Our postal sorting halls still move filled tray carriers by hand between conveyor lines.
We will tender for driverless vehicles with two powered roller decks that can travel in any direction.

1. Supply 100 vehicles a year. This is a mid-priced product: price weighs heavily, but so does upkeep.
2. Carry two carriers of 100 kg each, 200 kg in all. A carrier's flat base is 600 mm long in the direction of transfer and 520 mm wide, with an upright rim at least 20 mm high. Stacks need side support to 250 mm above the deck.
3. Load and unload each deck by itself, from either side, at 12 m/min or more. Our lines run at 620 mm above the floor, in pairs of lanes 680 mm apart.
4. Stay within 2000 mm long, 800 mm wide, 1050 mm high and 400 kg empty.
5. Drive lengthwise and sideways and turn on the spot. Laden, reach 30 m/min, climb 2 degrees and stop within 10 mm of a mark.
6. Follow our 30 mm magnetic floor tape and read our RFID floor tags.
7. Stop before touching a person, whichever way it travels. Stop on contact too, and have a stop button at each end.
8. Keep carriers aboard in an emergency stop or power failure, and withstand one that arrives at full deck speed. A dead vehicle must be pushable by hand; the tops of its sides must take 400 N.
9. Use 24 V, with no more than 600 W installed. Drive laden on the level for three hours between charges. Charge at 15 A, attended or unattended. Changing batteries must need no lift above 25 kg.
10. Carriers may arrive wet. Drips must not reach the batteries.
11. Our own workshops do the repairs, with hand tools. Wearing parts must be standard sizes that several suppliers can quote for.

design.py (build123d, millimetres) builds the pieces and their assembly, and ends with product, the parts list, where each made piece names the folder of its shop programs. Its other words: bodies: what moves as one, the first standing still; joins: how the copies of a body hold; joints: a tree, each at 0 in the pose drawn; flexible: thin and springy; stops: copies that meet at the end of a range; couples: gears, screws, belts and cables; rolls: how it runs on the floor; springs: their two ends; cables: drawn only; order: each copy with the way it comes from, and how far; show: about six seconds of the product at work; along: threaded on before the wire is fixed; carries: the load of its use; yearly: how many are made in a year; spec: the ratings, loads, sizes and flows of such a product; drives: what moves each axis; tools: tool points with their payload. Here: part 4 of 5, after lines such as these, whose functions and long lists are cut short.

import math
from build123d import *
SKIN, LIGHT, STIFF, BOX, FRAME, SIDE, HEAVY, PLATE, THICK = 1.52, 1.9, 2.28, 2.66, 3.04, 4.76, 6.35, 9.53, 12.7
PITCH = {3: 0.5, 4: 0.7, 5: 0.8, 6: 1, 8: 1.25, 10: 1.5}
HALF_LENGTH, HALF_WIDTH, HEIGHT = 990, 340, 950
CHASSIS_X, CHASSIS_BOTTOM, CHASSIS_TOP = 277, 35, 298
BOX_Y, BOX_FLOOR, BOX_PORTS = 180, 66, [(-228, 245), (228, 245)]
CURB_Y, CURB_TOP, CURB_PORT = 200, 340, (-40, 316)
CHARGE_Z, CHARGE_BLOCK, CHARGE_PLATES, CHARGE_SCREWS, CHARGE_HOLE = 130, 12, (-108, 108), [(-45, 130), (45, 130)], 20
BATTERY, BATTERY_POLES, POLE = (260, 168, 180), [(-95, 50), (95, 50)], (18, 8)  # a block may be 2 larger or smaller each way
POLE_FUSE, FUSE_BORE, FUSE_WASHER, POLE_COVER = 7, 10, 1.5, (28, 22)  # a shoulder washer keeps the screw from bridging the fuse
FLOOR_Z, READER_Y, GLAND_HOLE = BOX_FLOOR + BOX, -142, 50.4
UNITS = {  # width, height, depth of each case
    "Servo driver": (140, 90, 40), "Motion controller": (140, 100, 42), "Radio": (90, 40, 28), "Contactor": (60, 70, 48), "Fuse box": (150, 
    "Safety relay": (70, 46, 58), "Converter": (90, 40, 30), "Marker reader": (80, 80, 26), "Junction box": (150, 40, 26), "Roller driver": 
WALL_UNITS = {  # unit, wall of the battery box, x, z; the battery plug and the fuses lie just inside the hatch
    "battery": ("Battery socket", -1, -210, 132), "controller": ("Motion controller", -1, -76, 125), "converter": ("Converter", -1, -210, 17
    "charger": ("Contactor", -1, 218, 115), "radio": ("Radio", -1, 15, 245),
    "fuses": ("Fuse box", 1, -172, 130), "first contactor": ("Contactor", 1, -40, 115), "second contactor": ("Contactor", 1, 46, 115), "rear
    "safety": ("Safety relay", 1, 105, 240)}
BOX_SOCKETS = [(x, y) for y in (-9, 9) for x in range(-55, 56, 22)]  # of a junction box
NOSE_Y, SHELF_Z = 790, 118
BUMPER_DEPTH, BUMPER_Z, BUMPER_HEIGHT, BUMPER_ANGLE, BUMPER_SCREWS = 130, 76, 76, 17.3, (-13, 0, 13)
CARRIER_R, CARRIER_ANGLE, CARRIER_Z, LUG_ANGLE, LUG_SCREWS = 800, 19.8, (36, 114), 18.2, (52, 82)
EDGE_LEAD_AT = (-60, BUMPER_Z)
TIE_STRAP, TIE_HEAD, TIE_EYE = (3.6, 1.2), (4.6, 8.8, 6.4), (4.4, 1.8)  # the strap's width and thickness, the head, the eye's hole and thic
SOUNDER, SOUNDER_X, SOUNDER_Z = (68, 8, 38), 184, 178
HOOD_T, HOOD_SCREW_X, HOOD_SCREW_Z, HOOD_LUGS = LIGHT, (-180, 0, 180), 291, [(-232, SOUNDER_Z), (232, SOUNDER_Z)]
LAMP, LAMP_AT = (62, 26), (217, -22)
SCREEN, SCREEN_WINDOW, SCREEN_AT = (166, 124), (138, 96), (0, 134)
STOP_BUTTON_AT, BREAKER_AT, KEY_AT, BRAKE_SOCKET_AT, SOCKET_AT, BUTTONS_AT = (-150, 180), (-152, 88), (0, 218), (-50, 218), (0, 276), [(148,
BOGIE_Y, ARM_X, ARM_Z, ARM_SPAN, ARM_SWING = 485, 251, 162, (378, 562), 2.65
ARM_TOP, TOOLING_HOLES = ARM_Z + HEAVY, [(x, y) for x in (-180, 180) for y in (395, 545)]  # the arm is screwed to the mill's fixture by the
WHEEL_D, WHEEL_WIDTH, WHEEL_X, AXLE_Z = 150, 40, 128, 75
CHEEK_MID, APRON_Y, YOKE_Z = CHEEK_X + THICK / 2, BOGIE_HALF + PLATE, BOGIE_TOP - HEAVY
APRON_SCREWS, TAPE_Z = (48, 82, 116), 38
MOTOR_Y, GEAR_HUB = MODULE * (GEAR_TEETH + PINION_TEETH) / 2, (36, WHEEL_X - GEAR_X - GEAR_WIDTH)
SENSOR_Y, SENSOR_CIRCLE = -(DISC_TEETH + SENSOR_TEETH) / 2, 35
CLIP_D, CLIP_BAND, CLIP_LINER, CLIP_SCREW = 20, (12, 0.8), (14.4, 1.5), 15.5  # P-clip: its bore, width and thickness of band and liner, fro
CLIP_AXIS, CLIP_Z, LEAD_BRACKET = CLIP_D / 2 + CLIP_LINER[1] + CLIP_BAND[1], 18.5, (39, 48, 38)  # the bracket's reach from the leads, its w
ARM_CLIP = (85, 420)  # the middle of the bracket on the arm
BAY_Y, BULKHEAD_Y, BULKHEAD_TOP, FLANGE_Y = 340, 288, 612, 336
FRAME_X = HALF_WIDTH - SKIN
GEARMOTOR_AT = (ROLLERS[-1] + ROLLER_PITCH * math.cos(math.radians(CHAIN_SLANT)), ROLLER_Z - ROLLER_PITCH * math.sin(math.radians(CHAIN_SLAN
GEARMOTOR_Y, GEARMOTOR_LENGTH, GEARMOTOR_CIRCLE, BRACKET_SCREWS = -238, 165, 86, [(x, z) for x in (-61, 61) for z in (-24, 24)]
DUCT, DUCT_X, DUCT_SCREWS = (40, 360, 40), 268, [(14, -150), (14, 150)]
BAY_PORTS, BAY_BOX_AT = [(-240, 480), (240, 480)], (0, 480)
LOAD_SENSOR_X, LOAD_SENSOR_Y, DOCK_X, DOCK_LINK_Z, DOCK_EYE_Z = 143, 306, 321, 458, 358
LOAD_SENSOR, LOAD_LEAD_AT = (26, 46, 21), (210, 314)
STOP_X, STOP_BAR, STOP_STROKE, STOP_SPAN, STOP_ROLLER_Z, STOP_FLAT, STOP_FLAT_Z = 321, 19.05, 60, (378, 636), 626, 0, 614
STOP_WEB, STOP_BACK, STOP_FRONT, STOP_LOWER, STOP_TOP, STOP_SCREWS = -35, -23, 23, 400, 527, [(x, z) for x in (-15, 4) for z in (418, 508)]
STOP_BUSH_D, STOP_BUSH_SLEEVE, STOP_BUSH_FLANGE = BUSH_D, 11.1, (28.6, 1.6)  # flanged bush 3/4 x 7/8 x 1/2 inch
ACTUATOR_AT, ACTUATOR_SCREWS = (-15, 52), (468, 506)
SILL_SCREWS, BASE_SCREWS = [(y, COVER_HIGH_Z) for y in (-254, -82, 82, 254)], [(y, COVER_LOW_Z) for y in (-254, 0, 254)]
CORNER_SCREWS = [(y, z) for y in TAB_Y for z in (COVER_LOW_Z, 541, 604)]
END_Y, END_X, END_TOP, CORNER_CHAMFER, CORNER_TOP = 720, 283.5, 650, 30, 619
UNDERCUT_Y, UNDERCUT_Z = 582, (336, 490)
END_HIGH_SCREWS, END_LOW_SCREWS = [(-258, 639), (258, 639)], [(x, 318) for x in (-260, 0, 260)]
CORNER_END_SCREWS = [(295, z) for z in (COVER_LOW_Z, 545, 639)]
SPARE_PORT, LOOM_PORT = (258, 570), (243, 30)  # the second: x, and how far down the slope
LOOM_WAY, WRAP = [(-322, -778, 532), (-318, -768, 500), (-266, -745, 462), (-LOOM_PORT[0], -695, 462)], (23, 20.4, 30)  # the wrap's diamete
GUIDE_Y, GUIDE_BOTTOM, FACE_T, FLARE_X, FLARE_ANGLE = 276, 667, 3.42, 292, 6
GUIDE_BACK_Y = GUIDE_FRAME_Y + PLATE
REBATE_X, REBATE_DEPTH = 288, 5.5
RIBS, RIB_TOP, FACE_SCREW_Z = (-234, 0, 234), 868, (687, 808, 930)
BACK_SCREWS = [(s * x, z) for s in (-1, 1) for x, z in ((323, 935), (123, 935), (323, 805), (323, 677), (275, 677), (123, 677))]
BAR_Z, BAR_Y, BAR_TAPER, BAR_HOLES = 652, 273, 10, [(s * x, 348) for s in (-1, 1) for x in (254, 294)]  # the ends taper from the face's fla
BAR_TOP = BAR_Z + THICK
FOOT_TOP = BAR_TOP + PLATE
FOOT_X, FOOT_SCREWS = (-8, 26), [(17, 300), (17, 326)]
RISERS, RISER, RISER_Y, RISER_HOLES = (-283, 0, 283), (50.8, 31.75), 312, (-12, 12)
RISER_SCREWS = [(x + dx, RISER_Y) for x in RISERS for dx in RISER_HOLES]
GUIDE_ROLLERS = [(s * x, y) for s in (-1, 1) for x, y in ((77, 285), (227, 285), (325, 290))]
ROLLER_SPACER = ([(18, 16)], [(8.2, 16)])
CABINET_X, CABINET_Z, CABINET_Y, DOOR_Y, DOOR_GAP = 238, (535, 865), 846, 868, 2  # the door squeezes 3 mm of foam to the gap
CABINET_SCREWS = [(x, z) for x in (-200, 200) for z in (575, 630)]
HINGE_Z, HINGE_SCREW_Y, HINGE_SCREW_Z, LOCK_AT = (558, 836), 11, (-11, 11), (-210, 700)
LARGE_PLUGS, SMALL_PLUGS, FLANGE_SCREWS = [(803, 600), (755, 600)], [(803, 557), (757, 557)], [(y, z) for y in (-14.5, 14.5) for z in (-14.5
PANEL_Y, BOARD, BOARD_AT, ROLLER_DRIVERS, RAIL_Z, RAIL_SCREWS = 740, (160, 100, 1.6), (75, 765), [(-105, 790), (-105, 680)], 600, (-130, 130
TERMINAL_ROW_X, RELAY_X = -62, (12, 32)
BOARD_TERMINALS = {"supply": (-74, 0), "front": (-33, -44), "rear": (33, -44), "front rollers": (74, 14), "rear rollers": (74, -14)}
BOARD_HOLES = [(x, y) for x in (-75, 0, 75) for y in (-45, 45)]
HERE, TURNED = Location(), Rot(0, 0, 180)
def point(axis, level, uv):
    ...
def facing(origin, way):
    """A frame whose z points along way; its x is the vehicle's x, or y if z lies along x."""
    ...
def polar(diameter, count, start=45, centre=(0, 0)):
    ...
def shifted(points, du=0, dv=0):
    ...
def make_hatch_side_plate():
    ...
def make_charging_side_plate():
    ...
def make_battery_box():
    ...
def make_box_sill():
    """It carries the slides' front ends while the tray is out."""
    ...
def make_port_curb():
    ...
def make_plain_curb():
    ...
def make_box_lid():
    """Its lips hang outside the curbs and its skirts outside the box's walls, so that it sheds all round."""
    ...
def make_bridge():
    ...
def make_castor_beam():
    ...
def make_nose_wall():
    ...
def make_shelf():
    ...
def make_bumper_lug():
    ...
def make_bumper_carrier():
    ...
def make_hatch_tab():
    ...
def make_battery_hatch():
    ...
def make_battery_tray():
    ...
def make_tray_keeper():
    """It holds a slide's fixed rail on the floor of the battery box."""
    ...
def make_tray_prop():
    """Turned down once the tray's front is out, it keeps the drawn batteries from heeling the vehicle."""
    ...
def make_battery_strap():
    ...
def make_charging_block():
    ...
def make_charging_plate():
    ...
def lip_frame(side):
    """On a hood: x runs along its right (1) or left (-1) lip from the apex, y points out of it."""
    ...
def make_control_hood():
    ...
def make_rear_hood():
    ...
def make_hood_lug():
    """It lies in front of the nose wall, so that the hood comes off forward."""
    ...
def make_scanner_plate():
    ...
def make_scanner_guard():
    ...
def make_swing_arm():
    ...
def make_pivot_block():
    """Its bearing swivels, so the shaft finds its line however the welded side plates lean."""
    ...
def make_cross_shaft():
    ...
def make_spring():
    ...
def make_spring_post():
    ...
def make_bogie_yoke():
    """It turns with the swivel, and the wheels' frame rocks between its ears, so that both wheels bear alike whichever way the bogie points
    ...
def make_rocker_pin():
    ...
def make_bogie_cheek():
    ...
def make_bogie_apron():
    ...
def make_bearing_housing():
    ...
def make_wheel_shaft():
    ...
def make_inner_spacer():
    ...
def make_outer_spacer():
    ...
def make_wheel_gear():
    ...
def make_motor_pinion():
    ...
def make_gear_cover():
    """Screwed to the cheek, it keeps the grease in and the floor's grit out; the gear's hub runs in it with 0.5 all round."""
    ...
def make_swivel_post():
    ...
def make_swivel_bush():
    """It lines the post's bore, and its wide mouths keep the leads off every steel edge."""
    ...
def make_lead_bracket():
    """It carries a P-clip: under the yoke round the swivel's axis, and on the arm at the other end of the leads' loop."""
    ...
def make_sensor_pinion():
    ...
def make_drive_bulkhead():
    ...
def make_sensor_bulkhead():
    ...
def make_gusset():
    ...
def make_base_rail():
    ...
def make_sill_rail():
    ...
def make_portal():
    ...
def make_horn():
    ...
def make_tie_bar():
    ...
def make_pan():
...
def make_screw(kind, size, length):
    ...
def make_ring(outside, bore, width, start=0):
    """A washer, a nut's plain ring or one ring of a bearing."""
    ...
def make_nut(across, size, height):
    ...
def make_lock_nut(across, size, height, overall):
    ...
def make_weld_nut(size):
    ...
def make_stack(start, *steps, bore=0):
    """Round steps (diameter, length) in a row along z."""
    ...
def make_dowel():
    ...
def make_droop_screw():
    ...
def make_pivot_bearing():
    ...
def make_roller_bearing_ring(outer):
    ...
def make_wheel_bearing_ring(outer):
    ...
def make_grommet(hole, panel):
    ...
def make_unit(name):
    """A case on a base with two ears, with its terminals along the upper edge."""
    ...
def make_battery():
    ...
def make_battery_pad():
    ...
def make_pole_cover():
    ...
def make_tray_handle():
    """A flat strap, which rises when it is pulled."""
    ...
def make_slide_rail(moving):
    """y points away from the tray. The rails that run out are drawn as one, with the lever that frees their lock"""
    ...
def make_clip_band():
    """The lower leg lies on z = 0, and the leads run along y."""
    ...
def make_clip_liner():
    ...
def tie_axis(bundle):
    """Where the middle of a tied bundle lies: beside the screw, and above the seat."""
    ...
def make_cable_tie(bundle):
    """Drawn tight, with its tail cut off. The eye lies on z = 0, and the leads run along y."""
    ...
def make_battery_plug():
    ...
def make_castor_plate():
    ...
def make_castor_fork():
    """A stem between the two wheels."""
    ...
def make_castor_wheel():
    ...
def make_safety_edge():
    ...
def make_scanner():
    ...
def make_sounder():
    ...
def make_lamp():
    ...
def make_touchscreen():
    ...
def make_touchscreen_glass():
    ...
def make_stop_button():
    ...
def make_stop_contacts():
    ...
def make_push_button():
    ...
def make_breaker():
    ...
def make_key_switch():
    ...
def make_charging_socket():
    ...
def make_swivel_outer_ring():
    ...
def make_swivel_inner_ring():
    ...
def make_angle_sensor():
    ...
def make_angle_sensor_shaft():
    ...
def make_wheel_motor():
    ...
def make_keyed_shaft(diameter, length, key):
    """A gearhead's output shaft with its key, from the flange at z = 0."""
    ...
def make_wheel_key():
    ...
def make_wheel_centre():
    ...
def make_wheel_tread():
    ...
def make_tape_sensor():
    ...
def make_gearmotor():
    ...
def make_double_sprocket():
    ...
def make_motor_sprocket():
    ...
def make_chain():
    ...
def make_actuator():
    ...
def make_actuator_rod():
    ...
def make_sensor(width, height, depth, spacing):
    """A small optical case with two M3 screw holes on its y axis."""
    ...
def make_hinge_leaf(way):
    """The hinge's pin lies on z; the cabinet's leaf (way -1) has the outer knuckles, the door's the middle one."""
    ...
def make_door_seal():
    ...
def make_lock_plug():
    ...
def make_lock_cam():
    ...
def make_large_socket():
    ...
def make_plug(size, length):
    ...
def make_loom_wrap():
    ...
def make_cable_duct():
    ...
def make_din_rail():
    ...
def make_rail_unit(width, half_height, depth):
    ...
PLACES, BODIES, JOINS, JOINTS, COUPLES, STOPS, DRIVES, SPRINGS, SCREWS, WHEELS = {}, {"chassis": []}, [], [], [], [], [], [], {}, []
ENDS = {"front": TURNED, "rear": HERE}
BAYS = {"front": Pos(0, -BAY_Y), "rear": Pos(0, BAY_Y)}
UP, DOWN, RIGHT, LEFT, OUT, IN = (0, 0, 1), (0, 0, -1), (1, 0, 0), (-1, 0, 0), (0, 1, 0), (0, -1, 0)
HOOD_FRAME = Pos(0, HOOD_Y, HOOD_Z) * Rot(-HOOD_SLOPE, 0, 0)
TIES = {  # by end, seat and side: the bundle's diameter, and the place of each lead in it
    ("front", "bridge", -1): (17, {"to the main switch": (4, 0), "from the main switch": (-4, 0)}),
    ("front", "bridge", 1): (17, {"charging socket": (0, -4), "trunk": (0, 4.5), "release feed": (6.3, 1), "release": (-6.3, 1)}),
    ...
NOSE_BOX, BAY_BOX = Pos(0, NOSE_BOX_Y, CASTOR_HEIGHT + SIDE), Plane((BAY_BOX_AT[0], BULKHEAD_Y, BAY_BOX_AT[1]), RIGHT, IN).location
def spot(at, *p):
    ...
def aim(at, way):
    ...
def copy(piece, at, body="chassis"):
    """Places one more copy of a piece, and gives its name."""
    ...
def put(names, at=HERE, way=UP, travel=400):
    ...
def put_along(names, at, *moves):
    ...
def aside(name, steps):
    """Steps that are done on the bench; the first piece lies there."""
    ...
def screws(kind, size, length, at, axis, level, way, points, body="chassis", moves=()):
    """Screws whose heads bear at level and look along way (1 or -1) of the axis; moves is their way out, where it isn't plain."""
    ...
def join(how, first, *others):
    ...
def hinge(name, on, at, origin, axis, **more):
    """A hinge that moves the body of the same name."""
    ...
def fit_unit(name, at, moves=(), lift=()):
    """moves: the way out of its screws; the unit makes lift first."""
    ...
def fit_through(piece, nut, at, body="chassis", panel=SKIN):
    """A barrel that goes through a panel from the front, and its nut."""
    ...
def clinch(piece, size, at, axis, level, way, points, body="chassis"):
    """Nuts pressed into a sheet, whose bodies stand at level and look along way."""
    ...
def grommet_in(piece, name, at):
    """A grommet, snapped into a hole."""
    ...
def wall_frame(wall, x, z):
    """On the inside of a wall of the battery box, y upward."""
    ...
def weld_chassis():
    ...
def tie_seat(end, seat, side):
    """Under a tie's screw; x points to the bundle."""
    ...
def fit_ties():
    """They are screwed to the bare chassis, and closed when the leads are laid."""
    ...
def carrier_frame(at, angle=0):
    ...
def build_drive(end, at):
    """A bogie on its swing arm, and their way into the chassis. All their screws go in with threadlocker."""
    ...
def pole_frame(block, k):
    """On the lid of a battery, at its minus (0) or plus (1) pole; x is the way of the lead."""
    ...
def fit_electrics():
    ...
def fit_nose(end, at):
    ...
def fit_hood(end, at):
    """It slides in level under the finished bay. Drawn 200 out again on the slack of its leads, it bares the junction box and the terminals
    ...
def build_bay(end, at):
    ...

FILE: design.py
def fit_guide(name, at, bar):
    rollers = [at * Pos(*p, BAR_Z - ROLLER_SPACER[0][0][1]) for p in GUIDE_ROLLERS]
    steps = [aside(f"{name} bar", [put(copy(bar, at)), put([copy("Roller spacer", p) for p in rollers], at, DOWN, 30), put([copy("Guide roller", p * Rot(180, 0, 0)) for p in rollers], at, DOWN, 50)]),
             put([copy("Riser", at * Pos(x, RISER_Y, BULKHEAD_TOP)) for x in RISERS]), put(f"@{name} bar"),
             screws("Countersunk", 6, 60, at, "z", BAR_TOP, 1, RISER_SCREWS)]
    for x in RIBS:
        foot, rib = copy("Rib foot", at * Pos(x, 0)), copy("Rib", at * Pos(x, 0))
        join("weld", foot, rib)
        steps.append(aside(f"{name} rib {x}", [put(foot), put(rib)]))
    return steps + [aside(name, [
        put(copy("Guide frame", at)), put(copy("Guide back", at), at, OUT, 60), screws("Button", 5, 6, at, "y", GUIDE_BACK_Y + SKIN, 1, [p for p in BACK_SCREWS if abs(p[0]) > REBATE_X]),
        screws("Button", 5, 10, at, "y", GUIDE_BACK_Y + SKIN, 1, [p for p in BACK_SCREWS if abs(p[0]) < REBATE_X]), *[put(f"@{name} rib {x}", at, OUT, 80) for x in RIBS],
        put(copy("Guide face", at), at, IN, 60), screws("Countersunk", 4, 20, at, "y", GUIDE_Y, -1, [(x, z) for x in RIBS for z in FACE_SCREW_Z[:2]]),
        screws("Countersunk", 4, 12, at, "y", GUIDE_Y, -1, [(x, FACE_SCREW_Z[2]) for x in RIBS])]),
        put(f"@{name}"), screws("Cap", 6, 20, at, "z", FOOT_TOP, 1, [p for x in RIBS for p in shifted(FOOT_SCREWS, x)])]


def fit_covers():
    """The covers carry only themselves; their M5 screws have 3.8 turns in the tapped frame."""
    steps = []
    for s, turn in ((1, HERE), (-1, TURNED)):
        for bay in BAYS.values():
            steps += [put(copy("Side cover", bay * turn * Pos(FRAME_X, 0)), turn, RIGHT, 40), screws("Button", 5, 6, bay * turn, "x", HALF_WIDTH, 1, SILL_SCREWS + BASE_SCREWS)]
        steps += [put(copy("Middle cover", Pos(s * (HALF_WIDTH - SKIN / 2) - SKIN / 2, 0)), turn, RIGHT, 40), screws("Button", 5, 6, turn, "x", HALF_WIDTH, 1, middle_screws())]
    for (end, at), corners in zip(ENDS.items(), (("Front right corner", "Front left corner"), ("Rear left corner", "Rear right corner"))):
        cover = copy(f"{end.title()} cover", at)
        steps += [put(cover, at, OUT, 300), screws("Button", 5, 6, at, "y", END_Y, 1, END_HIGH_SCREWS), screws("Button", 5, 6, at, "y", UNDERCUT_Y, 1, END_LOW_SCREWS)]
        for s, piece in zip((1, -1), corners):
            steps += [put(copy(piece, at), at, (s, 0, 0), 80), screws("Button", 5, 6, at, "x", s * HALF_WIDTH, s, shifted(CORNER_SCREWS, BAY_Y)),
                      screws("Button", 5, 6, at, "y", END_Y, 1, [(s * x, z) for x, z in CORNER_END_SCREWS])]
    return steps + [grommet_in("Front cover-1", "Cover grommet", TURNED * loom_port()), grommet_in("Front cover-1", "Spare grommet", TURNED * facing((SPARE_PORT[0], END_Y, SPARE_PORT[1]), OUT))]


def panel_frame(x, z, y=PANEL_Y):
    """On the cabinet's mounting plate, y upward."""
    return TURNED * Plane((x, y, z), LEFT, OUT).location


def plug_frame(y, z):
    return TURNED * facing((CABINET_X, y, z), RIGHT)


def fit_cabinet():
    at, seam = TURNED, CABINET_Y + DOOR_GAP / 2
    box, rim, door, panel = copy("Cabinet", at), copy("Cabinet rim", at), copy("Cabinet door", at, "door"), copy("Mounting plate", at)
    join("weld", box, rim)
    posts = [copy("Standoff", panel_frame(x, z, PANEL_Y - LIGHT)) for x, z in shifted(BOARD_HOLES, *BOARD_AT)]
    join("press", panel, *posts)
    board, rail = panel_frame(*BOARD_AT, PANEL_Y - LIGHT + 10), panel_frame(0, RAIL_Z)
    wired = [put(panel), put(posts, at, IN, 30), clinch(panel, 4, at, "y", PANEL_Y - LIGHT, -1, panel_nuts()), put(copy("Conveyor board", board), at, OUT, 60), screws("Button", 3, 6, board, "z", BOARD[2], 1, BOARD_HOLES),
             *[step for where in ROLLER_DRIVERS for step in fit_unit("Roller driver", panel_frame(*where))]]
    din, units = copy("DIN rail", rail), [copy("Terminal row", rail * Pos(TERMINAL_ROW_X, 0)), *[copy("Relay", rail * Pos(x, 0)) for x in RELAY_X]]
    join("clamp", din, *units)
    wired += [put(din, at, OUT, 60), *[put(unit, rail, RIGHT, 260) for unit in units], screws("Button", 4, 6, rail, "z", 1, 1, [(x, 0) for x in RAIL_SCREWS])]
    shell = [put(box), put(rim, at, OUT, 40), clinch(box, 4, at, "x", CABINET_X - SKIN, -1, hinge_screws(-1)),
             clinch(box, 3, at, "x", CABINET_X - SKIN, -1, [p for where in LARGE_PLUGS for p in shifted(FLANGE_SCREWS, *where)]), put(seal := copy("Door seal", at), at, OUT, 40)]
    join("glue", rim, seal)
    for where in LARGE_PLUGS:
        shell += [put(copy("Large socket", plug_frame(*where)), at, RIGHT, 40), screws("Button", 3, 6, plug_frame(*where), "z", 3, 1, FLANGE_SCREWS)]
    for where in SMALL_PLUGS:
        shell += fit_through("Small socket", "Small socket nut", plug_frame(*where))
    lock = at * facing((LOCK_AT[0], DOOR_Y, LOCK_AT[1]), OUT)
    cam = CABINET_Y - SKIN - 0.2 - DOOR_Y
    hung = [put(door), clinch(door, 4, at, "x", CABINET_X - SKIN, -1, hinge_screws(1), "door"), *fit_through("Lock barrel", "Lock nut", lock, "door")]
    hung[2]["put"].append(copy("Lock plug", lock, "lock"))
    hung += [put(copy("Lock cam", lock * Pos(0, 0, cam), "lock"), lock, DOWN, 30), screws("Button", 4, 8, lock, "z", cam - 2, -1, [(0, 0)], "lock")]
    leaves = [[copy("Hinge frame leaf", at * Pos(CABINET_X + 5, seam, z)), copy("Hinge door leaf", at * Pos(CABINET_X + 5, seam, z), "door")] for z in HINGE_Z]
    hinge("door", "chassis", at, (CABINET_X + 5, seam, 700), DOWN, range=[0, 180], after={"lock": 90}, holds_by="hand")
    hinge("lock", "door", lock, (0, 0, 0), UP, range=[0, 90])
    return [aside("panel", wired), aside("cabinet", shell), aside("door", hung), put("@cabinet", at, OUT, 200), put("@panel", at, OUT, 200), screws("Button", 6, 12, at, "y", END_Y + SKIN + LIGHT, 1, CABINET_SCREWS),
            put_along("@door", at, (15, 0, 0), (0, 200, 0)), *[put(pair, at, RIGHT, 30) for pair in leaves],
            screws("Countersunk", 4, 10, at, "x", CABINET_X + 5, 1, hinge_screws(-1)), screws("Countersunk", 4, 10, at, "x", CABINET_X + 5, 1, hinge_screws(1), "door"),
            put([copy(piece, plug_frame(*where)) for piece, where in zip(("Large plug", "Socket cap", "Small plug", "Black plug"), LARGE_PLUGS + SMALL_PLUGS)], at, RIGHT, 80),
            {"put": [copy("Loom wrap", HERE)], "in_place": "wound"}]


ORDER = weld_chassis() + fit_ties()
for end, at in ENDS.items():
    ORDER += build_drive(end, at)
ORDER += fit_electrics()
for end, at in ENDS.items():
    ORDER += fit_nose(end, at)
for end, at in BAYS.items():
    ORDER += build_bay(end, at)
ORDER += fit_covers()
for end, at in BAYS.items():
    ORDER += fit_guide(f"{end} outer guide", at * ENDS[end], "End guide bar") + fit_guide(f"{end} inner guide", at * ENDS[end] * TURNED, "Middle guide bar")
ORDER += fit_cabinet()
for end, at in ENDS.items():
    ORDER += fit_hood(end, at)


# ---------------------------------------------------------------- cables but for the loom beside the cabinet

POWER, FEED, CHARGE, MOTOR, TRUNK, SIGNAL, THIN, COAX = 8, 10, 9, 9, 7, 5, 4, 3  # diameters: one core of 16 mm2, two of 4 mm2, two of 2.5 mm2, and so on
BEND, RED, GREY, JET, YELLOW = 3.5, "red rubber", "grey rubber", "black rubber", "yellow rubber"  # bend radius in diameters
LOOP = (-80, 556, 222)  # of a bogie's leads: how far aside and back it lies, and its height
LINKS = [  # in the battery box: diameter, colour, unit and place on its terminal strip at each end, height of the run, its bow out from the wall
    (POWER, RED, ("fuses", 66), ("first contactor", 17), 201, 24), (POWER, RED, ("first contactor", -14), ("second contactor", -21), 186, 17),
    (POWER, RED, ("second contactor", -13), ("fuses", -61), 201, 47), (FEED, JET, ("fuses", 49), ("front driver", -26), 308, 0),
    (FEED, JET, ("fuses", 38), ("rear driver", 12), 318, 0), (CHARGE, JET, ("charger", -15), ("fuses", -19), 325, 0),
    (SIGNAL, JET, ("fuses", 16), ("converter", 31), 291, 0), (SIGNAL, JET, ("converter", 6), ("controller", -5), 276, 34),
    (SIGNAL, JET, ("converter", 36), ("safety", 26), 295, 0), (SIGNAL, YELLOW, ("safety", -26), ("first contactor", 3), 288, 0),
    (SIGNAL, YELLOW, ("safety", 4), ("second contactor", 11), 288, 16), (THIN, YELLOW, ("safety", -7), ("front driver", -6), 299, 0),
    (THIN, YELLOW, ("safety", 17), ("rear driver", 61), 285, 47), (THIN, JET, ("controller", 61), ("charger", 7), 197, 41),
    (SIGNAL, GREY, ("controller", 35), ("safety", -21), 300, 0), (SIGNAL, GREY, ("controller", 55), ("front driver", -61), 200, 0),
    (SIGNAL, GREY, ("controller", 42), ("rear driver", -31), 316, 0), (SIGNAL, GREY, ("controller", 10), ("radio", -30), 290, 11),
    (THIN, RED, ("front driver", -10), ("rear driver", 27), 303, 0)]
INLETS = {  # into the battery box: the gland's wall and side, the place in it, how far in the lead turns, unit, place on its strip, height of the run
    "front inner motor": (-1, 1, -1, -11, 137, "front driver", 61, 199), "front outer motor": (-1, 1, 1, -1, 124, "front driver", 44, 209),
    "front inner tape sensor": (-1, 1, -7, -2, 138, "front driver", 19, 221), "front outer tape sensor": (-1, 1, 7, -10, 120, "front driver", 8, 262),
    "front encoder": (-1, 1, -13, 3, 152, "front driver", 24, 207), "front trunk": (-1, -1, 0, -7, 136, "controller", -18, 202),
    "rear inner motor": (1, 1, -1, -11, 131, "rear driver", -16, 197), "rear outer motor": (1, 1, 1, -1, 120, "rear driver", -57, 198),
    "rear inner tape sensor": (1, 1, 8, -5, 162, "rear driver", 42, 188), "rear outer tape sensor": (1, 1, -8, -7, 144, "rear driver", 36, 186),
    "rear encoder": (1, 1, -13, 3, 148, "rear driver", -24, 203), "rear trunk": (1, -1, 0, -7, 153, "controller", -50, 284),
    "to the main switch": (-1, 1, 3, 11, 122, "fuses", 28, 322), "from the main switch": (-1, 1, -5, 11, 161, "fuses", 58, 288),
    "charging socket": (-1, -1, 0, 10, 163, "fuses", 9, 293), "left aerial": (1, -1, -4, 8, 167, "radio", -20, 286),
    "right aerial": (1, -1, 4, 8, 160, "radio", -25, 286), "release feed": (-1, -1, -10, 2, 157, "fuses", 2, 309), "release": (-1, -1, 10, 2, 124, "front driver", -2, 312)}
DESCENT, EARLY_DESCENT = 185, {"to the main switch": 160}  # how far aside a lead from over the batteries turns down to its gland; the highest turns early, to pass under the curb
BIGHTS = {  # the slack of each lead from a hood: the corners that it lies in
    "left lamp": [(-200, 680, 225), (-155, 695, 195)], "right lamp": [(165, 675, 215), (125, 675, 205)],
    "stop button": [(-125, 680, 160), (-95, 690, 180)], "start button": [], "reset button": [(125, 690, 180), (95, 700, 220)],
    "key": [(-40, 730, 180), (-35, 720, 215)], "pilot": [(-45, 730, 195), (-25, 735, 150)], "touchscreen": [(-100, 690, 215)],
    "release feed": [(-25, 720, 165), (5, 695, 150)], "release": [(30, 690, 185), (70, 680, 150)],
    "to the main switch": [(-155, 685, 155), (-195, 710, 155), (-240, 695, 155)], "from the main switch": [(-145, 680, 155), (-170, 710, 155), (-220, 730, 160)],
    "charging socket": [(120, 725, 230), (105, 685, 170), (60, 720, 170)]}
TURNS = {  # where the leads that pass their tie outward turn back
    "key": [(115, 755, 205)], "pilot": [(110, 775, 150)], "release feed": [(195, 675, 200)], "release": [(145, 675, 165)], "charging socket": [(175, 700, 207)]}
CABLES = []


def via(at, *points, body="chassis"):
    return [(body, Vector(spot(at, *p))) for p in points]


def lead(at, start, way, length):
    """From a terminal straight out along way."""
    return via(at, start, tuple(Vector(start) + Vector(way) * length))


def cable(d, start, middle, end, finish=JET, radius=0):
    """Runs from the first point of start to the first point of end, in straights and round bends."""
    corners = start + middle + end[::-1]
    ways = [(b - a).normalized() for (_, a), (_, b) in zip(corners, corners[1:])]
    through = [(*corners[0], ways[0])]
    for (body, corner), before, after in zip(corners[1:], ways, ways[1:]):
        reach = (radius or BEND * d) * math.tan(math.radians(before.get_angle(after)) / 2)
        through += [(body, corner - before * reach, before), (body, corner + after * reach, after)] if reach > 0.5 else [(body, corner, after)]
    through.append((*corners[-1], ways[-1]))
    CABLES.append({"d": d, "finish": finish, "through": [[body, spot(HERE, *p), aim(HERE, way)] for body, p, way in through]})


def beside(corners, offset):
    """The corners of one lead in a bundle, which starts at offset from the bundle's middle and keeps its place round every bend."""
    ways, own = [(b - a).normalized() for (_, a), (_, b) in zip(corners, corners[1:])], []
    for (body, corner), before, after in zip(corners, ways[:1] + ways, ways + ways[-1:]):
        mitre = offset - before * offset.dot(after) / (1 + before.dot(after))
        offset = mitre - after * mitre.dot(after)
        own.append((body, corner + mitre))
    return own


def tied(end, seat, side, name, d, way):
    """A lead's corners before and after a tie, which it passes along way."""
    bundle, lanes = TIES[end, seat, side]
    (x, z), (u, v) = tie_axis(bundle), lanes[name]
    middle, run = Vector(spot(tie_seat(end, seat, side), x + u, 0, z + v)), Vector(aim(ENDS[end], way)) * (BEND * d + TIE_STRAP[0])
    return via(HERE, middle - run, middle + run)


def from_hood(end, name, d):
    """Through a lead's slack, and the tie on the nose wall that keeps this slack ahead of the bogie."""
    side = 1 if name in TIES[end, "wall", 1][1] else -1
    return via(ENDS[end], *BIGHTS[name]) + tied(end, "wall", side, name, d, (side if name in TURNS else -side, 0, 0)) + via(ENDS[end], *TURNS.get(name, []))


def terminal(role, along, top):
    """Up from a unit's terminal strip in the battery box, to the height top."""
    unit, wall, x, z = WALL_UNITS[role]
    y = wall * (BOX_Y - BOX - 13)
    return via(HERE, (x + along, y, z + UNITS[unit][1] / 2 + 6), (x + along, y, top))


def socket(box, k, length):
    return lead(box, (*BOX_SOCKETS[k], UNITS["Junction box"][2] + 5), UP, length)


def inlet(name):
    """From a terminal, over the batteries if need be, and out through a gland."""
    wall, side, dx, dz, inside, role, along, top = INLETS[name]
    (x, z), over = BOX_PORTS[side > 0], [(side * EARLY_DESCENT.get(name, DESCENT), wall * (inside - 50), top)] * (WALL_UNITS[role][1] != wall)
    return terminal(role, along, top) + via(HERE, *over, (x + dx, wall * inside, z + dz), (x + dx, wall * (BOX_Y + 60), z + dz))


def wire_supply():
    def pole(block, k, length, height=POLE[1] - 3):
        return lead(pole_frame(block, k), (POLE[0] / 2 - 0.5 * (height > POLE[1]), 0, height), RIGHT, length)

    cable(POWER, pole(0, 1, 20), [], pole(1, 0, 20)[:1], RED)
    plug, depth = wall_frame(*WALL_UNITS["battery"][1:]), UNITS["Battery socket"][2]
    cable(POWER, pole(1, 1, 70, POLE[1] + POLE_FUSE / 2), via(plug, (8, 128, 148), (8, 128, 62)), lead(plug, (8, 0, depth + 12), UP, 30), RED)
    cable(POWER, pole(0, 0, 25), via(plug, (20, 128, 160), (20, 128, 62)), lead(plug, (20, 0, depth + 12), UP, 30))
    for u, along, top, finish in ((-8, -36, 285, RED), (-20, -28, 285, JET)):
        cable(POWER, lead(plug, (u, 0, depth), UP, 42), via(plug, (u, top - WALL_UNITS["battery"][3], 62)), terminal("fuses", along, top), finish)
    for name, s in (("to the main switch", -1), ("from the main switch", 1)):
        cable(POWER, lead(TURNED * HOOD_FRAME * Pos(*BREAKER_AT), (9 * s, 0, -42), DOWN, 32),
              via(TURNED, *BIGHTS[name]) + tied("front", "bridge", -1, name, POWER, IN) + via(TURNED, (5 * s - 228, 350, 256)), inlet(name), RED)
    for name, s in (("release feed", 1), ("release", -1)):
        cable(THIN, lead(TURNED * HOOD_FRAME * Pos(*KEY_AT), (5, 4 * s, HOOD_T - 30), DOWN, 24),
              from_hood("front", name, THIN) + tied("front", "bridge", 1, name, THIN, IN) + via(TURNED, (10 * s + 228, 350, 247)), inlet(name), RED)
    for d, finish, start, end, top, bow in LINKS:
        first, last = terminal(*start, top), terminal(*end, top)
        middle = (first[1][1] + last[1][1]) / 2
        cable(d, first, via(HERE, (middle.X, middle.Y - math.copysign(bow, middle.Y), top)) * bool(bow), last, finish)
    near, far = [lead(HERE, (CHASSIS_X + CHARGE_BLOCK, y, CHARGE_Z), LEFT, 45) for y in CHARGE_PLATES]
    cable(TRUNK - 1, near, via(HERE, (244, CHARGE_PLATES[0], 180)), terminal("charger", 21, 180), RED)
    cable(TRUNK - 1, far, via(HERE, (244, CHARGE_PLATES[1], 285), (199, -20, 285), (199, -100, 266)), terminal("charger", -23, 266))
    cable(CHARGE, lead(TURNED * HOOD_FRAME * Pos(*SOCKET_AT), (5, -14, -19), (0.5, -0.87, 0), 70),
          from_hood("front", "charging socket", CHARGE) + tied("front", "bridge", 1, "charging socket", CHARGE, IN) + via(TURNED, (228, 350, 255)), inlet("charging socket"))
    cable(SIGNAL, lead(HERE, (0, READER_Y, BOX_FLOOR), UP, 200 - BOX_FLOOR), [], terminal("controller", 47, 200), GREY)
    across = [corner for side in (1, -1) for corner in tied("rear", "wall", side, "right aerial", COAX, LEFT)] + via(HERE, (-185, 750, 200))
    for name, s, way in (("left aerial", -1, []), ("right aerial", 1, across)):
        cable(COAX, lead(HERE, (s * SOUNDER_X, NOSE_Y, SOUNDER_Z), IN, 25), way + tied("rear", "bridge", -1, name, COAX, IN) + via(HERE, (4 * s - 228, 350, 253)), inlet(name))

def wire_bogie(end, at):
    """The four leads are robot cables for 360 degrees of twist a metre. Clipped under the yoke, they rise through the swivel's bush, and lie in a loop of 500 to the clip on the arm."""
    arm, rocker, on, wall = f"{end} arm", f"{end} rocker", at * Pos(0, BOGIE_Y), -1 if end == "front" else 1
    (x, y), height, (side, back, top) = ARM_CLIP, ARM_TOP + CLIP_Z + CLIP_SCREW, LOOP
    bundle = via(on, (0, 0, YOKE_Z - CLIP_Z), body=f"{end} bogie")
    bundle += via(HERE, *[(u, wall * v, w) for u, v, w in ((0, BOGIE_Y, top), (side, BOGIE_Y, top), (side, back, top), (x, back, height), (x, y - CLIP_SCREW, height), (x, 345, height))], body=arm)
    bundle += via(HERE, (BOX_PORTS[1][0], wall * 310, 239), (BOX_PORTS[1][0], wall * 275, 239))
    for s, turn in ((1, HERE), (-1, TURNED)):
        lane = "outer" if s == wall else "inner"
        for d, name, start, place, finish in ((MOTOR, "motor", [(MOTOR / 2, MOTOR_Y - 37, AXLE_Z + 3)], (MOTOR / 2, 0), "#e07820 rubber"),
                                              (SIGNAL, "tape sensor", [(0, APRON_Y, TAPE_Z), (0, 90, TAPE_Z)], (-2.6, 6.8), GREY)):
            cable(d, via(on * turn, *start, (*place, start[0][2]), body=rocker), beside(bundle, Vector(aim(on * turn, place)))[:-1], inlet(f"{end} {lane} {name}"), finish, 3.1 * MOTOR)
    cable(SIGNAL, via(on, (0, SENSOR_Y - 20.5, ARM_TOP + 28), (0, SENSOR_Y - 75, ARM_TOP + 28), body=arm), via(HERE, (170, wall * 290, 225)), inlet(f"{end} encoder"), GREY)


def wire_nose(end, at):
    box, hood, wall = at * NOSE_BOX, at * HOOD_FRAME, -1 if end == "front" else 1
    cable(TRUNK, socket(box, 5 if end == "front" else 1, 55), tied(end, "bridge", -wall, "trunk", TRUNK, IN) + via(HERE, (-228, wall * 330, 238)), inlet(f"{end} trunk"), GREY)
    cable(SIGNAL, via(at, (0, NOSE_Y + FRAME, 176), (0, 765, 176)), [], socket(box, 8, 36), GREY)
    cable(THIN, lead(carrier_frame(at, 4.3), (0, CARRIER_R, BUMPER_Z), IN, 30), via(at, (EDGE_LEAD_AT[0], 770, BUMPER_Z), (EDGE_LEAD_AT[0], 770, 164)), socket(box, 7, 24))
    for s, name, k in ((-1, "left lamp", 6), (1, "right lamp", 11)):
        cable(THIN, lead(hood * lip_frame(s), (s * LAMP_AT[0], -12, LAMP_AT[1]), IN, 12), from_hood(end, name, THIN), socket(box, k, 16))
    cable(SIGNAL, lead(hood, (*STOP_BUTTON_AT, -45), DOWN, 22), from_hood(end, "stop button", SIGNAL), socket(box, 0, 36), YELLOW)
    if end == "front":
        left, right = [lead(at, (s * SOUNDER_X - 3, NOSE_Y, SOUNDER_Z), IN, 20) for s in (-1, 1)]
        cable(THIN, left, via(at, (-90, 745, 178)), socket(box, 1, 30))
        cable(THIN, lead(at, (3 - SOUNDER_X, NOSE_Y, SOUNDER_Z + 2), IN, 14), via(at, (-130, 774, 198), (130, 774, 198)), right)  # the second sounder is looped from the first
        cable(THIN, lead(hood * Pos(*SOCKET_AT), (-13, -7, -22), (-0.3, -0.95, 0), 60), from_hood(end, "pilot", THIN), socket(box, 10, 16), YELLOW)
        for name, where, k, length in (("start button", BUTTONS_AT[0], 3, 34), ("reset button", BUTTONS_AT[1], 4, 58), ("key", (-4, KEY_AT[1]), 9, 36)):
            cable(THIN, lead(hood, (*where, HOOD_T - 30), DOWN, 20), from_hood(end, name, THIN), socket(box, k, length))
        cable(SIGNAL, lead(hood * Pos(*SCREEN_AT), (-50, -35, HOOD_T - 30), DOWN, 24), from_hood(end, "touchscreen", SIGNAL), socket(box, 2, 18), GREY)
        cable(THIN, lead(hood, (*BRAKE_SOCKET_AT, HOOD_T - 10), DOWN, 36), [], lead(hood, (-3, KEY_AT[1] + 6, HOOD_T - 30), DOWN, 16), RED)


def loom(where, length, dy, dz, lane):
    """From a plug on the cabinet through the wrap, the front cover and the front bay's end wall. Five lanes lie round the middle one, lane 0."""
    u, v = polar(14.4, 5, 0)[lane - 1] if lane else (0, 0)
    start, (x, z) = Vector(-CABINET_X - 6 - length, dy - where[0], where[1] + dz), BAY_PORTS[0]
    corners, way = [Vector(p) for p in [*LOOM_WAY, (x + 4, -678, 464), (x, -590, z + 6)]], []
    for before, corner, after in zip(corners[:1] + corners, corners, corners[1:] + corners[-1:]):
        along = sum(((b - a).normalized() for a, b in ((before, corner), (corner, after)) if a != b), Vector())
        side = along.cross(Vector(RIGHT)).normalized()
        way.append(corner + side * u + along.cross(side).normalized() * v)
    return via(HERE, start, Vector(way[0].X, start.Y, start.Z), *way)


def duct(at, dx, dz):
    """Forward through a bay's cable duct."""
    return via(at, *[(dx - DUCT_X, y, CHASSIS_TOP + 22 + dz) for y in (DUCT[1] / 2 + 30, -DUCT[1] / 2 - 15)])


def forward(dx, dz, both=True):
    """Through the ducts, and up to the front bay's end wall."""
    return (duct(BAYS["rear"], dx, dz) if both else []) + duct(BAYS["front"], dx, dz) + via(HERE, (dx - 255, -570, 380))


def wire_bay(end, at):
    box, front = at * BAY_BOX, end == "front"
    for s, turn in ((1, HERE), (-1, TURNED)):
        first = 0 if s < 0 else 4
        cable(SIGNAL, lead(at * turn, (STOP_X + STOP_WEB + SIDE, ACTUATOR_AT[1] + 8, 410), LEFT, 60), [], socket(box, 2 + (s > 0), 70))
        cable(SIGNAL, lead(at, (s * DOCK_X, BULKHEAD_Y + FRAME, DOCK_LINK_Z), IN, 70), [], socket(box, first + (s > 0), 36), GREY)
        cable(THIN, lead(at, (s * DOCK_X, BULKHEAD_Y + FRAME, DOCK_EYE_Z), IN, 80), [], socket(box, first + (s < 0), 50))
        (x, y), (port, z) = (s * LOAD_LEAD_AT[0], LOAD_LEAD_AT[1]), BAY_PORTS[s > 0]
        outlet = lead(at, (s * (LOAD_SENSOR_X + LOAD_SENSOR[1] / 2), LOAD_SENSOR_Y + 5, BULKHEAD_TOP + 17), (s, 0, 0), 12)
        cable(THIN, outlet, via(at, (x, y, BULKHEAD_TOP + 17), (x, y, 552), (port, y + 2, z + 8), (port, 232, z + 8)), socket(box, 6 + 5 * (s > 0), 25))
    cable(TRUNK - 1, socket(box, 8, 60), via(at, (-200, 245, 400)) + forward(8 if front else -8, -8, not front), loom(SMALL_PLUGS[not front], 44 if front else 40, 0, 0, 1 if front else 5), GREY)
    turn = via(at, (-200, -50, GEARMOTOR_AT[1])) if front else via(at, (-150, -50, 440), (-270, -200, 360)) + forward(-8, 8, both=False)
    cable(TRUNK - 1, lead(at, (GEARMOTOR_AT[0] - 35, GEARMOTOR_Y + GEARMOTOR_LENGTH - 20, GEARMOTOR_AT[1]), LEFT, 30), turn, loom(LARGE_PLUGS[0], 46, 4.5 if front else -4.5, -3, 2 if front else 3))


def wire_cabinet():
    board, rail, large = panel_frame(*BOARD_AT, PANEL_Y - LIGHT + 10), panel_frame(0, RAIL_Z), plug_frame(*LARGE_PLUGS[0])
    y, z = CURB_PORT
    cable(POWER, terminal("fuses", -9, z), via(HERE, (-172, y + 2.5, z), (-DUCT_X, y + 2.5, z)) + forward(0, 0, both=False), loom(LARGE_PLUGS[0], 46, -2, 3.5, 0))
    cable(SIGNAL, terminal("controller", -61, z), via(HERE, (-170, y - 4.2, z), (8 - DUCT_X, y - 4.2, z)) + forward(8, 8, both=False), loom(LARGE_PLUGS[0], 46, 4.5, 3.5, 4), GREY)
    cable(POWER, lead(large, (0, -6, -12), DOWN, 36), via(rail, (-170, 70, 45)), lead(rail, (-100, 24, 16), OUT, 46))
    cable(SIGNAL, lead(rail, (-85, 24, 16), OUT, 25), [], via(board, (BOARD_TERMINALS["supply"][0] - 3, BOARD_TERMINALS["supply"][1], 5), (-100, BOARD_TERMINALS["supply"][1], 5), (-100, -75, 10)), GREY)
    for k, (where, end) in enumerate(zip(ROLLER_DRIVERS, BAYS)):
        driver, strip = panel_frame(*where), UNITS["Roller driver"][1] / 2 + 6
        cable(TRUNK - 1, lead(large, (8 * k - 4, 4, -12), DOWN, 70), via(driver, (-20, strip + 24, 70)), lead(driver, (30, strip, 13), OUT, 24))
        cable(THIN, lead(rail, (-22 - 10 * k, 24, 14), OUT, 32 + 8 * k), [], lead(rail, (RELAY_X[k], 38, 14), OUT, 18 + 8 * k))
        cable(SIGNAL, lead(rail, (RELAY_X[k], 38, 32), OUT, 20), via(driver, (-65, strip + 22, 55)), lead(driver, (0, strip, 13), OUT, 22))
        cable(THIN, lead(board * Pos(*BOARD_TERMINALS[f"{end} rollers"]), (3, 0, 5), RIGHT, 22), via(driver, (-72, strip + 18, 20)), lead(driver, (-30, strip, 13), OUT, 18), GREY)
        cable(TRUNK - 1, lead(plug_frame(*SMALL_PLUGS[k]), (0, 0, -10), DOWN, 28 + 12 * k), via(board, (-105, -90, 60)), lead(board * Pos(*BOARD_TERMINALS[end]), (0, -3, 5), IN, 38), GREY)


wire_supply()
for end, at in ENDS.items():
    wire_bogie(end, at)
    wire_nose(end, at)
    wire_bay(end, BAYS[end])
wire_cabinet()


def placed(piece, shape):
    return [place * shape for place in PLACES[piece]]


if __name__ == "__main__":
    assembly = Compound(children=[
        *placed("Hatch side plate", make_hatch_side_plate()),  # Hatch side plate
        *placed("Charging side plate", make_charging_side_plate()),  # Charging side plate
        *placed("Battery box", make_battery_box()),  # Battery box
        *placed("Weld nut", make_weld_nut(10)),  # Weld nut
        *placed("Hatch tab", make_hatch_tab()),  # Hatch tab
        *placed("Bridge", make_bridge()),  # Bridge
        *placed("Castor beam", make_castor_beam()),  # Castor beam
        *placed("Nose wall", make_nose_wall()),  # Nose wall
        *placed("Shelf", make_shelf()),  # Shelf
        *placed("Bumper lug", make_bumper_lug()),  # Bumper lug
        *placed("Castor nut", make_weld_nut(8)),  # Castor nut
        *placed("Dowel", make_dowel()),  # Dowel
        *placed("Box sill", make_box_sill()),  # Box sill
        *placed("Port curb", make_port_curb()),  # Port curb
        *placed("Plain curb", make_plain_curb()),  # Plain curb
        *placed("Tray keeper", make_tray_keeper()),  # Tray keeper
        *placed("Clinch nut M6", make_stack(-0.9, (8.7, 0.9), (11, 4), bore=6)),  # Clinch nut M6
        *placed("Bogie cheek", make_bogie_cheek()),  # Bogie cheek
        *placed("Bearing housing", make_bearing_housing()),  # Bearing housing
        *placed("Wheel motor", make_wheel_motor()),  # Wheel motor
        *placed("Wheel motor shaft", make_keyed_shaft(14, 33, 20)),  # Wheel motor shaft
        *placed("Motor pinion", make_motor_pinion()),  # Motor pinion
        *placed("Wheel gear", make_wheel_gear()),  # Wheel gear
        *placed("Gear cover", make_gear_cover()),  # Gear cover
        *placed("Wheel centre", make_wheel_centre()),  # Wheel centre
        *placed("Wheel tread", make_wheel_tread()),  # Wheel tread
        *placed("Wheel bearing outer ring", make_wheel_bearing_ring(outer=True)),  # Wheel bearing outer ring
        *placed("Wheel bearing inner ring", make_wheel_bearing_ring(outer=False)),  # Wheel bearing inner ring
        *placed("Outer spacer", make_outer_spacer()),  # Outer spacer
        *placed("Inner spacer", make_inner_spacer()),  # Inner spacer
        *placed("Wheel shaft", make_wheel_shaft()),  # Wheel shaft
        *placed("Wheel key", make_wheel_key()),  # Wheel key
        *placed("Wheel washer", make_ring(30, 6.6, 3)),  # Wheel washer
        *placed("Lock washer", make_ring(10.8, 6.5, 1.8)),  # Lock washer
        *placed("Bogie yoke", make_bogie_yoke()),  # Bogie yoke
        *placed("Lock nut M8", make_lock_nut(13, 8, 6.8, 9.2)),  # Lock nut M8
        *placed("Flanged bush", make_stack(-STOP_BUSH_SLEEVE, (STOP_BUSH_D, STOP_BUSH_SLEEVE), STOP_BUSH_FLANGE, bore=STOP_BAR + 0.05)),  # Flanged bush
        *placed("Bogie apron", make_bogie_apron()),  # Bogie apron
        *placed("Rocker pin", make_rocker_pin()),  # Rocker pin
        *placed("Tape sensor", make_tape_sensor()),  # Tape sensor
        *placed("Swing arm", make_swing_arm()),  # Swing arm
        *placed("Sensor pinion", make_sensor_pinion()),  # Sensor pinion
        *placed("Swivel post", make_swivel_post()),  # Swivel post
        *placed("Swivel bush", make_swivel_bush()),  # Swivel bush
        *placed("Lead bracket", make_lead_bracket()),  # Lead bracket
        *placed("P-clip band", make_clip_band()),  # P-clip band
        *placed("P-clip liner", make_clip_liner()),  # P-clip liner
        *placed("Angle sensor", make_angle_sensor()),  # Angle sensor
        *placed("Angle sensor shaft", make_angle_sensor_shaft()),  # Angle sensor shaft
        *placed("Spring post", make_spring_post()),  # Spring post
        *placed("Swivel bearing outer ring", make_swivel_outer_ring()),  # Swivel bearing outer ring
        *placed("Swivel bearing inner ring", make_swivel_inner_ring()),  # Swivel bearing inner ring
        *placed("Spring", make_spring()),  # Spring
        *placed("Pivot block", make_pivot_block()),  # Pivot block
        *placed("Pivot bearing", make_pivot_bearing()),  # Pivot bearing
        *placed("Droop screw", make_droop_screw()),  # Droop screw
        *placed("Cross shaft", make_cross_shaft()),  # Cross shaft
        *placed("Shaft washer", make_ring(24, 8.4, 2)),  # Shaft washer
        *placed("Castor wheel", make_castor_wheel()),  # Castor wheel
        *placed("Castor plate", make_castor_plate()),  # Castor plate
        *placed("Castor fork", make_castor_fork()),  # Castor fork
        *placed("Servo driver", make_unit("Servo driver")),  # Servo driver
        *placed("Motion controller", make_unit("Motion controller")),  # Motion controller
        *placed("Converter", make_unit("Converter")),  # Converter
        *placed("Radio", make_unit("Radio")),  # Radio
        *placed("Battery socket", make_unit("Battery socket")),  # Battery socket
        *placed("Battery plug", make_battery_plug()),  # Battery plug
        *placed("Contactor", make_unit("Contactor")),  # Contactor
        *placed("Fuse box", make_unit("Fuse box")),  # Fuse box
        *placed("Safety relay", make_unit("Safety relay")),  # Safety relay
        *placed("Marker reader", make_unit("Marker reader")),  # Marker reader
        *placed("Loom gland", make_stack(-10, (50, 10), (60, 6), (54, 14), bore=37)),  # Loom gland
        *placed("Gland nut", make_nut(57, 50, 6)),  # Gland nut
        *placed("Battery tray", make_battery_tray()),  # Battery tray
        *placed("Tray stud", make_stack(0, (5, 12))),  # Tray stud
        *placed("Battery", make_battery()),  # Battery
        *placed("Tray handle", make_tray_handle()),  # Tray handle
        *placed("Tray prop", make_tray_prop()),  # Tray prop
        *placed("Wave washer", make_ring(10, 5.3, 0.5)),  # Wave washer
        *placed("Slide inner rail", make_slide_rail(moving=True)),  # Slide inner rail
        *placed("Slide outer rail", make_slide_rail(moving=False)),  # Slide outer rail
        *placed("Battery pad", make_battery_pad()),  # Battery pad
        *placed("Pole fuse", make_ring(POLE[0] - 1, FUSE_BORE, POLE_FUSE)),  # Pole fuse
        *placed("Fuse washer", make_stack(-6, (FUSE_BORE - 0.2, 6), (14, FUSE_WASHER), bore=6.2)),  # Fuse washer
        *placed("Pole cover", make_pole_cover()),  # Pole cover
        *placed("Battery strap", make_battery_strap()),  # Battery strap
        *placed("Lock nut M5", make_lock_nut(8, 5, 4.7, 6.2)),  # Lock nut M5
        *placed("Battery hatch", make_battery_hatch()),  # Battery hatch
        *placed("Box lid", make_box_lid()),  # Box lid
        *placed("Cable bush", make_stack(-4.5, (CHARGE_HOLE, 4.5), (CHARGE_HOLE + 4, 1.5), bore=12)),  # Cable bush
        *placed("Charging block", make_charging_block()),  # Charging block
        *placed("Washer M5", make_ring(10, 5.3, 1)),  # Washer M5
        *placed("Charging plate", make_charging_plate()),  # Charging plate
        *placed("Junction box", make_unit("Junction box")),  # Junction box
        *placed("Cable tie 17", make_cable_tie(17)),  # Cable tie 17
        *placed("Cable tie 11", make_cable_tie(11)),  # Cable tie 11
        *placed("Cable tie 7", make_cable_tie(7)),  # Cable tie 7
        *placed("Lead grommet", make_grommet(14, FRAME)),  # Lead grommet
        *placed("Curb grommet", make_grommet(20, FRAME)),  # Curb grommet
        *placed("Sounder", make_sounder()),  # Sounder
        *placed("Scanner plate", make_scanner_plate()),  # Scanner plate
        *placed("Scanner guard", make_scanner_guard()),  # Scanner guard
        *placed("Scanner", make_scanner()),  # Scanner
        *placed("Bumper carrier", make_bumper_carrier()),  # Bumper carrier
        *placed("Safety edge", make_safety_edge()),  # Safety edge
        *placed("Control hood", make_control_hood()),  # Control hood
        *placed("Hood lug", make_hood_lug()),  # Hood lug
        *placed("Lamp", make_lamp()),  # Lamp
        *placed("Lamp nut", make_nut(15, 12, 4)),  # Lamp nut
        *placed("Stop button body", make_stack(-13, (22, 13), (54, 1.5), (29.5, 4.5))),  # Stop button body
        *placed("Stop button contacts", make_stop_contacts()),  # Stop button contacts
        *placed("Stop button head", make_stop_button()),  # Stop button head
        *placed("Touchscreen", make_touchscreen()),  # Touchscreen
        *placed("Touchscreen glass", make_touchscreen_glass()),  # Touchscreen glass
        *placed("Breaker", make_breaker()),  # Breaker
        *placed("Start button", make_push_button()),  # Start button
        *placed("Button nut", make_nut(22, 19, 4)),  # Button nut
        *placed("Reset button", make_push_button()),  # Reset button
        *placed("Key switch", make_key_switch()),  # Key switch
        *placed("Brake socket", make_stack(-10, (20, 10), (26, 3), (22, 15))),  # Brake socket
        *placed("Charging socket", make_charging_socket()),  # Charging socket
        *placed("Aerial", make_sounder()),  # Aerial
        *placed("Rear hood", make_rear_hood()),  # Rear hood
        *placed("Drive bulkhead", make_drive_bulkhead()),  # Drive bulkhead
        *placed("Sensor bulkhead", make_sensor_bulkhead()),  # Sensor bulkhead
        *placed("Base rail", make_base_rail()),  # Base rail
        *placed("Sill rail", make_sill_rail()),  # Sill rail
        *placed("Horn", make_horn()),  # Horn
        *placed("Portal", make_portal()),  # Portal
        *placed("Tie bar", make_tie_bar()),  # Tie bar
        *placed("Gusset", make_gusset()),  # Gusset
        *placed("Stop upright", make_stop_upright()),  # Stop upright
        *placed("Bay grommet", make_grommet(50, FRAME)),  # Bay grommet
        *placed("Cable duct", make_cable_duct()),  # Cable duct
        *placed("Roller motor", make_gearmotor()),  # Roller motor
        *placed("Roller motor shaft", make_keyed_shaft(15, 30, 18)),  # Roller motor shaft
        *placed("Motor sprocket", make_motor_sprocket()),  # Motor sprocket
        *placed("Motor bracket", make_motor_bracket()),  # Motor bracket
        *placed("Stop bracket", make_stop_bracket()),  # Stop bracket
        *placed("Stop actuator", make_actuator()),  # Stop actuator
        *placed("Stop actuator rod", make_actuator_rod()),  # Stop actuator rod
        *placed("Stop pin", make_stop_pin()),  # Stop pin
        *placed("Stop roller", make_stack(-9, (8, 9), (13, 0.6), (19, 11), (13, 0.6))),  # Stop roller
        *placed("Stop arm", make_stop_arm()),  # Stop arm
        *placed("Docking link", make_sensor(22, 66, 41, 52)),  # Docking link
        *placed("Docking eye", make_sensor(20, 28, 21, 18)),  # Docking eye
        *placed("Load sensor", make_sensor(*LOAD_SENSOR, 32)),  # Load sensor
        *placed("Entry block", make_entry_block()),  # Entry block
        *placed("Pan", make_pan()),  # Pan
        *placed("Roller tube", make_roller_tube()),  # Roller tube
        *placed("Roller lagging", make_roller_lagging()),  # Roller lagging
        *placed("Drive hub", make_drive_hub()),  # Drive hub
        *placed("Idler hub", make_idler_hub()),  # Idler hub
        *placed("Double sprocket", make_double_sprocket()),  # Double sprocket
        *placed("Roller bearing outer ring", make_roller_bearing_ring(outer=True)),  # Roller bearing outer ring
        *placed("Roller bearing inner ring", make_roller_bearing_ring(outer=False)),  # Roller bearing inner ring
        *placed("Roller axle", make_roller_axle()),  # Roller axle
        *placed("Axle spacer", make_axle_spacer()),  # Axle spacer
        *placed("Axle sleeve", make_axle_sleeve()),  # Axle sleeve
        *placed("Chain", make_chain()),  # Chain
        *placed("Chain guard", make_chain_guard()),  # Chain guard
        *placed("Chain pan", make_chain_pan()),  # Chain pan
        *placed("Clinch nut M4", make_stack(-0.9, (5.4, 0.9), (7.9, 2), bore=4)),  # Clinch nut M4
        *placed("Side cover", make_side_cover()),  # Side cover
        *placed("Middle cover", make_middle_cover()),  # Middle cover
        *placed("Front cover", make_front_cover()),  # Front cover
        *placed("Front right corner", make_front_right_corner()),  # Front right corner
        *placed("Front left corner", make_front_left_corner()),  # Front left corner
        *placed("Rear cover", make_rear_cover()),  # Rear cover
        *placed("Rear left corner", make_rear_left_corner()),  # Rear left corner
        *placed("Rear right corner", make_rear_right_corner()),  # Rear right corner
        *placed("Cover grommet", make_grommet(50, SKIN)),  # Cover grommet
        *placed("Spare grommet", make_grommet(25, SKIN)),  # Spare grommet
        *placed("End guide bar", make_end_guide_bar()),  # End guide bar
        *placed("Roller spacer", make_roller_spacer()),  # Roller spacer
        *placed("Guide roller", make_stack(-27, (8, 27), (14, 1), (30, 9))),  # Guide roller
        *placed("Riser", make_riser()),  # Riser
        *placed("Rib foot", make_rib_foot()),  # Rib foot
        *placed("Rib", make_rib()),  # Rib
        *placed("Guide frame", make_guide_frame()),  # Guide frame
        *placed("Guide back", make_guide_back()),  # Guide back
        *placed("Guide face", make_guide_face()),  # Guide face
        *placed("Middle guide bar", make_middle_guide_bar()),  # Middle guide bar
        *placed("Cabinet", make_cabinet()),  # Cabinet
        *placed("Cabinet rim", make_cabinet_rim()),  # Cabinet rim
        *placed("Cabinet door", make_cabinet_door()),  # Cabinet door
        *placed("Mounting plate", make_mounting_plate()),  # Mounting plate
        *placed("Standoff", make_ring(4.2, 3, 10)),  # Standoff
        *placed("Conveyor board", make_conveyor_board()),  # Conveyor board
        *placed("Roller driver", make_unit("Roller driver")),  # Roller driver
        *placed("DIN rail", make_din_rail()),  # DIN rail
        *placed("Terminal row", make_rail_unit(124, 24, 44)),  # Terminal row
        *placed("Relay", make_rail_unit(16, 38, 66)),  # Relay
        *placed("Clinch nut M3", make_stack(-0.9, (4.2, 0.9), (6.3, 1.5), bore=3)),  # Clinch nut M3
        *placed("Door seal", make_door_seal()),  # Door seal
        *placed("Large socket", make_large_socket()),  # Large socket
        *placed("Small socket", make_stack(-10, (20, 10), (26, 3), (20, 13))),  # Small socket
        *placed("Small socket nut", make_nut(23, 20, 4)),  # Small socket nut
        *placed("Lock barrel", make_stack(-20, (19, 20), (27, 2.5), (22, 2.5), bore=12.1)),  # Lock barrel
        *placed("Lock nut", make_nut(22, 19, 4)),  # Lock nut
        *placed("Lock plug", make_lock_plug()),  # Lock plug
        *placed("Lock cam", make_lock_cam()),  # Lock cam
        *placed("Hinge frame leaf", make_hinge_leaf(-1)),  # Hinge frame leaf
        *placed("Hinge door leaf", make_hinge_leaf(1)),  # Hinge door leaf
        *placed("Large plug", make_plug(28, 46)),  # Large plug
        *placed("Socket cap", make_plug(28, 30)),  # Socket cap
        *placed("Small plug", make_plug(20, 44)),  # Small plug
        *placed("Black plug", make_plug(20, 40)),  # Black plug
        *placed("Loom wrap", make_loom_wrap()),  # Loom wrap
        *placed("Button screw M3x6", make_screw("Button screw", 3, 6)),  # Button screw M3x6
        *placed("Button screw M4x6", make_screw("Button screw", 4, 6)),  # Button screw M4x6
        *placed("Button screw M4x8", make_screw("Button screw", 4, 8)),  # Button screw M4x8
        *placed("Button screw M4x10", make_screw("Button screw", 4, 10)),  # Button screw M4x10
        *placed("Button screw M5x6", make_screw("Button screw", 5, 6)),  # Button screw M5x6
        *placed("Button screw M5x8", make_screw("Button screw", 5, 8)),  # Button screw M5x8
        *placed("Button screw M5x10", make_screw("Button screw", 5, 10)),  # Button screw M5x10
        *placed("Button screw M5x12", make_screw("Button screw", 5, 12)),  # Button screw M5x12
        *placed("Button screw M5x16", make_screw("Button screw", 5, 16)),  # Button screw M5x16
        *placed("Button screw M5x20", make_screw("Button screw", 5, 20)),  # Button screw M5x20
        *placed("Button screw M6x12", make_screw("Button screw", 6, 12)),  # Button screw M6x12
        *placed("Button screw M6x16", make_screw("Button screw", 6, 16)),  # Button screw M6x16
        *placed("Button screw M8x16", make_screw("Button screw", 8, 16)),  # Button screw M8x16
        *placed("Cap screw M3x25", make_screw("Cap screw", 3, 25)),  # Cap screw M3x25
        *placed("Cap screw M3x45", make_screw("Cap screw", 3, 45)),  # Cap screw M3x45
        *placed("Cap screw M4x25", make_screw("Cap screw", 4, 25)),  # Cap screw M4x25
        *placed("Cap screw M5x12", make_screw("Cap screw", 5, 12)),  # Cap screw M5x12
        *placed("Cap screw M5x16", make_screw("Cap screw", 5, 16)),  # Cap screw M5x16
        *placed("Cap screw M5x20", make_screw("Cap screw", 5, 20)),  # Cap screw M5x20
        *placed("Cap screw M5x25", make_screw("Cap screw", 5, 25)),  # Cap screw M5x25
        *placed("Cap screw M5x35", make_screw("Cap screw", 5, 35)),  # Cap screw M5x35
        *placed("Cap screw M6x16", make_screw("Cap screw", 6, 16)),  # Cap screw M6x16
        *placed("Cap screw M6x20", make_screw("Cap screw", 6, 20)),  # Cap screw M6x20
        *placed("Cap screw M8x16", make_screw("Cap screw", 8, 16)),  # Cap screw M8x16
        *placed("Cap screw M10x16", make_screw("Cap screw", 10, 16)),  # Cap screw M10x16
        *placed("Countersunk screw M3x10", make_screw("Countersunk screw", 3, 10)),  # Countersunk screw M3x10
        *placed("Countersunk screw M4x8", make_screw("Countersunk screw", 4, 8)),  # Countersunk screw M4x8
        *placed("Countersunk screw M4x10", make_screw("Countersunk screw", 4, 10)),  # Countersunk screw M4x10
        *placed("Countersunk screw M4x12", make_screw("Countersunk screw", 4, 12)),  # Countersunk screw M4x12
        *placed("Countersunk screw M4x20", make_screw("Countersunk screw", 4, 20)),  # Countersunk screw M4x20
        *placed("Countersunk screw M4x35", make_screw("Countersunk screw", 4, 35)),  # Countersunk screw M4x35
        *placed("Countersunk screw M6x16", make_screw("Countersunk screw", 6, 16)),  # Countersunk screw M6x16
        *placed("Countersunk screw M6x20", make_screw("Countersunk screw", 6, 20)),  # Countersunk screw M6x20
        *placed("Countersunk screw M6x60", make_screw("Countersunk screw", 6, 60)),  # Countersunk screw M6x60
        *placed("Set screw M3x5", make_screw("Set screw", 3, 5)),  # Set screw M3x5
        *placed("Set screw M4x5", make_screw("Set screw", 4, 5)),  # Set screw M4x5
        *placed("Set screw M4x6", make_screw("Set screw", 4, 6)),  # Set screw M4x6
    ])


def made(material, finish, *names, **more):
    return {name: {"folder": name.lower().replace(" ", "_"), "material": material, "finish": finish, **more} for name in names}


def bought(what, material, finish, grams, *threads):
    return {"bought": what, "material": material, "finish": finish, "grams": grams, **({"threads": [t for group in threads for t in group]} if threads else {})}


def thread(size, axis, start, end, points=((0, 0),), male=False, pitch=None, at=HERE):
    return [{"male": male, "d": size, "pitch": pitch or PITCH[size], "from": spot(at, *point(axis, start, p)), "to": spot(at, *point(axis, end, p))} for p in points]


def steering(angle):
    """How far the four drive wheels turn to swivel both bogies."""
    return {f"{end} {side} wheel": round(-angle * (2 * WHEEL_X + WHEEL_WIDTH) / WHEEL_D, 1) for end in ENDS for side in ("left", "right")}


WHITE, GREEN, ZINC, BLACK, BRIGHT = "#e4e3de paint", "#14b434 paint", "zinc steel", "black plastic", "aluminium"

CASTOR, DRIVE_WHEEL = "twin-wheel AGV plate castor, 104 high, polyurethane wheels 75 x 20, trail 30, holes 80 x 60, for 250 kg", "polyurethane drive wheel 150 x 40, cast-iron centre, bore 20 H7 with keyway, 450 kg"
WHEEL_MOTOR = "brushless servo motor 24 V 80 W 3000 rpm, peak 0.7 N m, with encoder, spring brake and 20:1 planetary gearbox 60 mm"
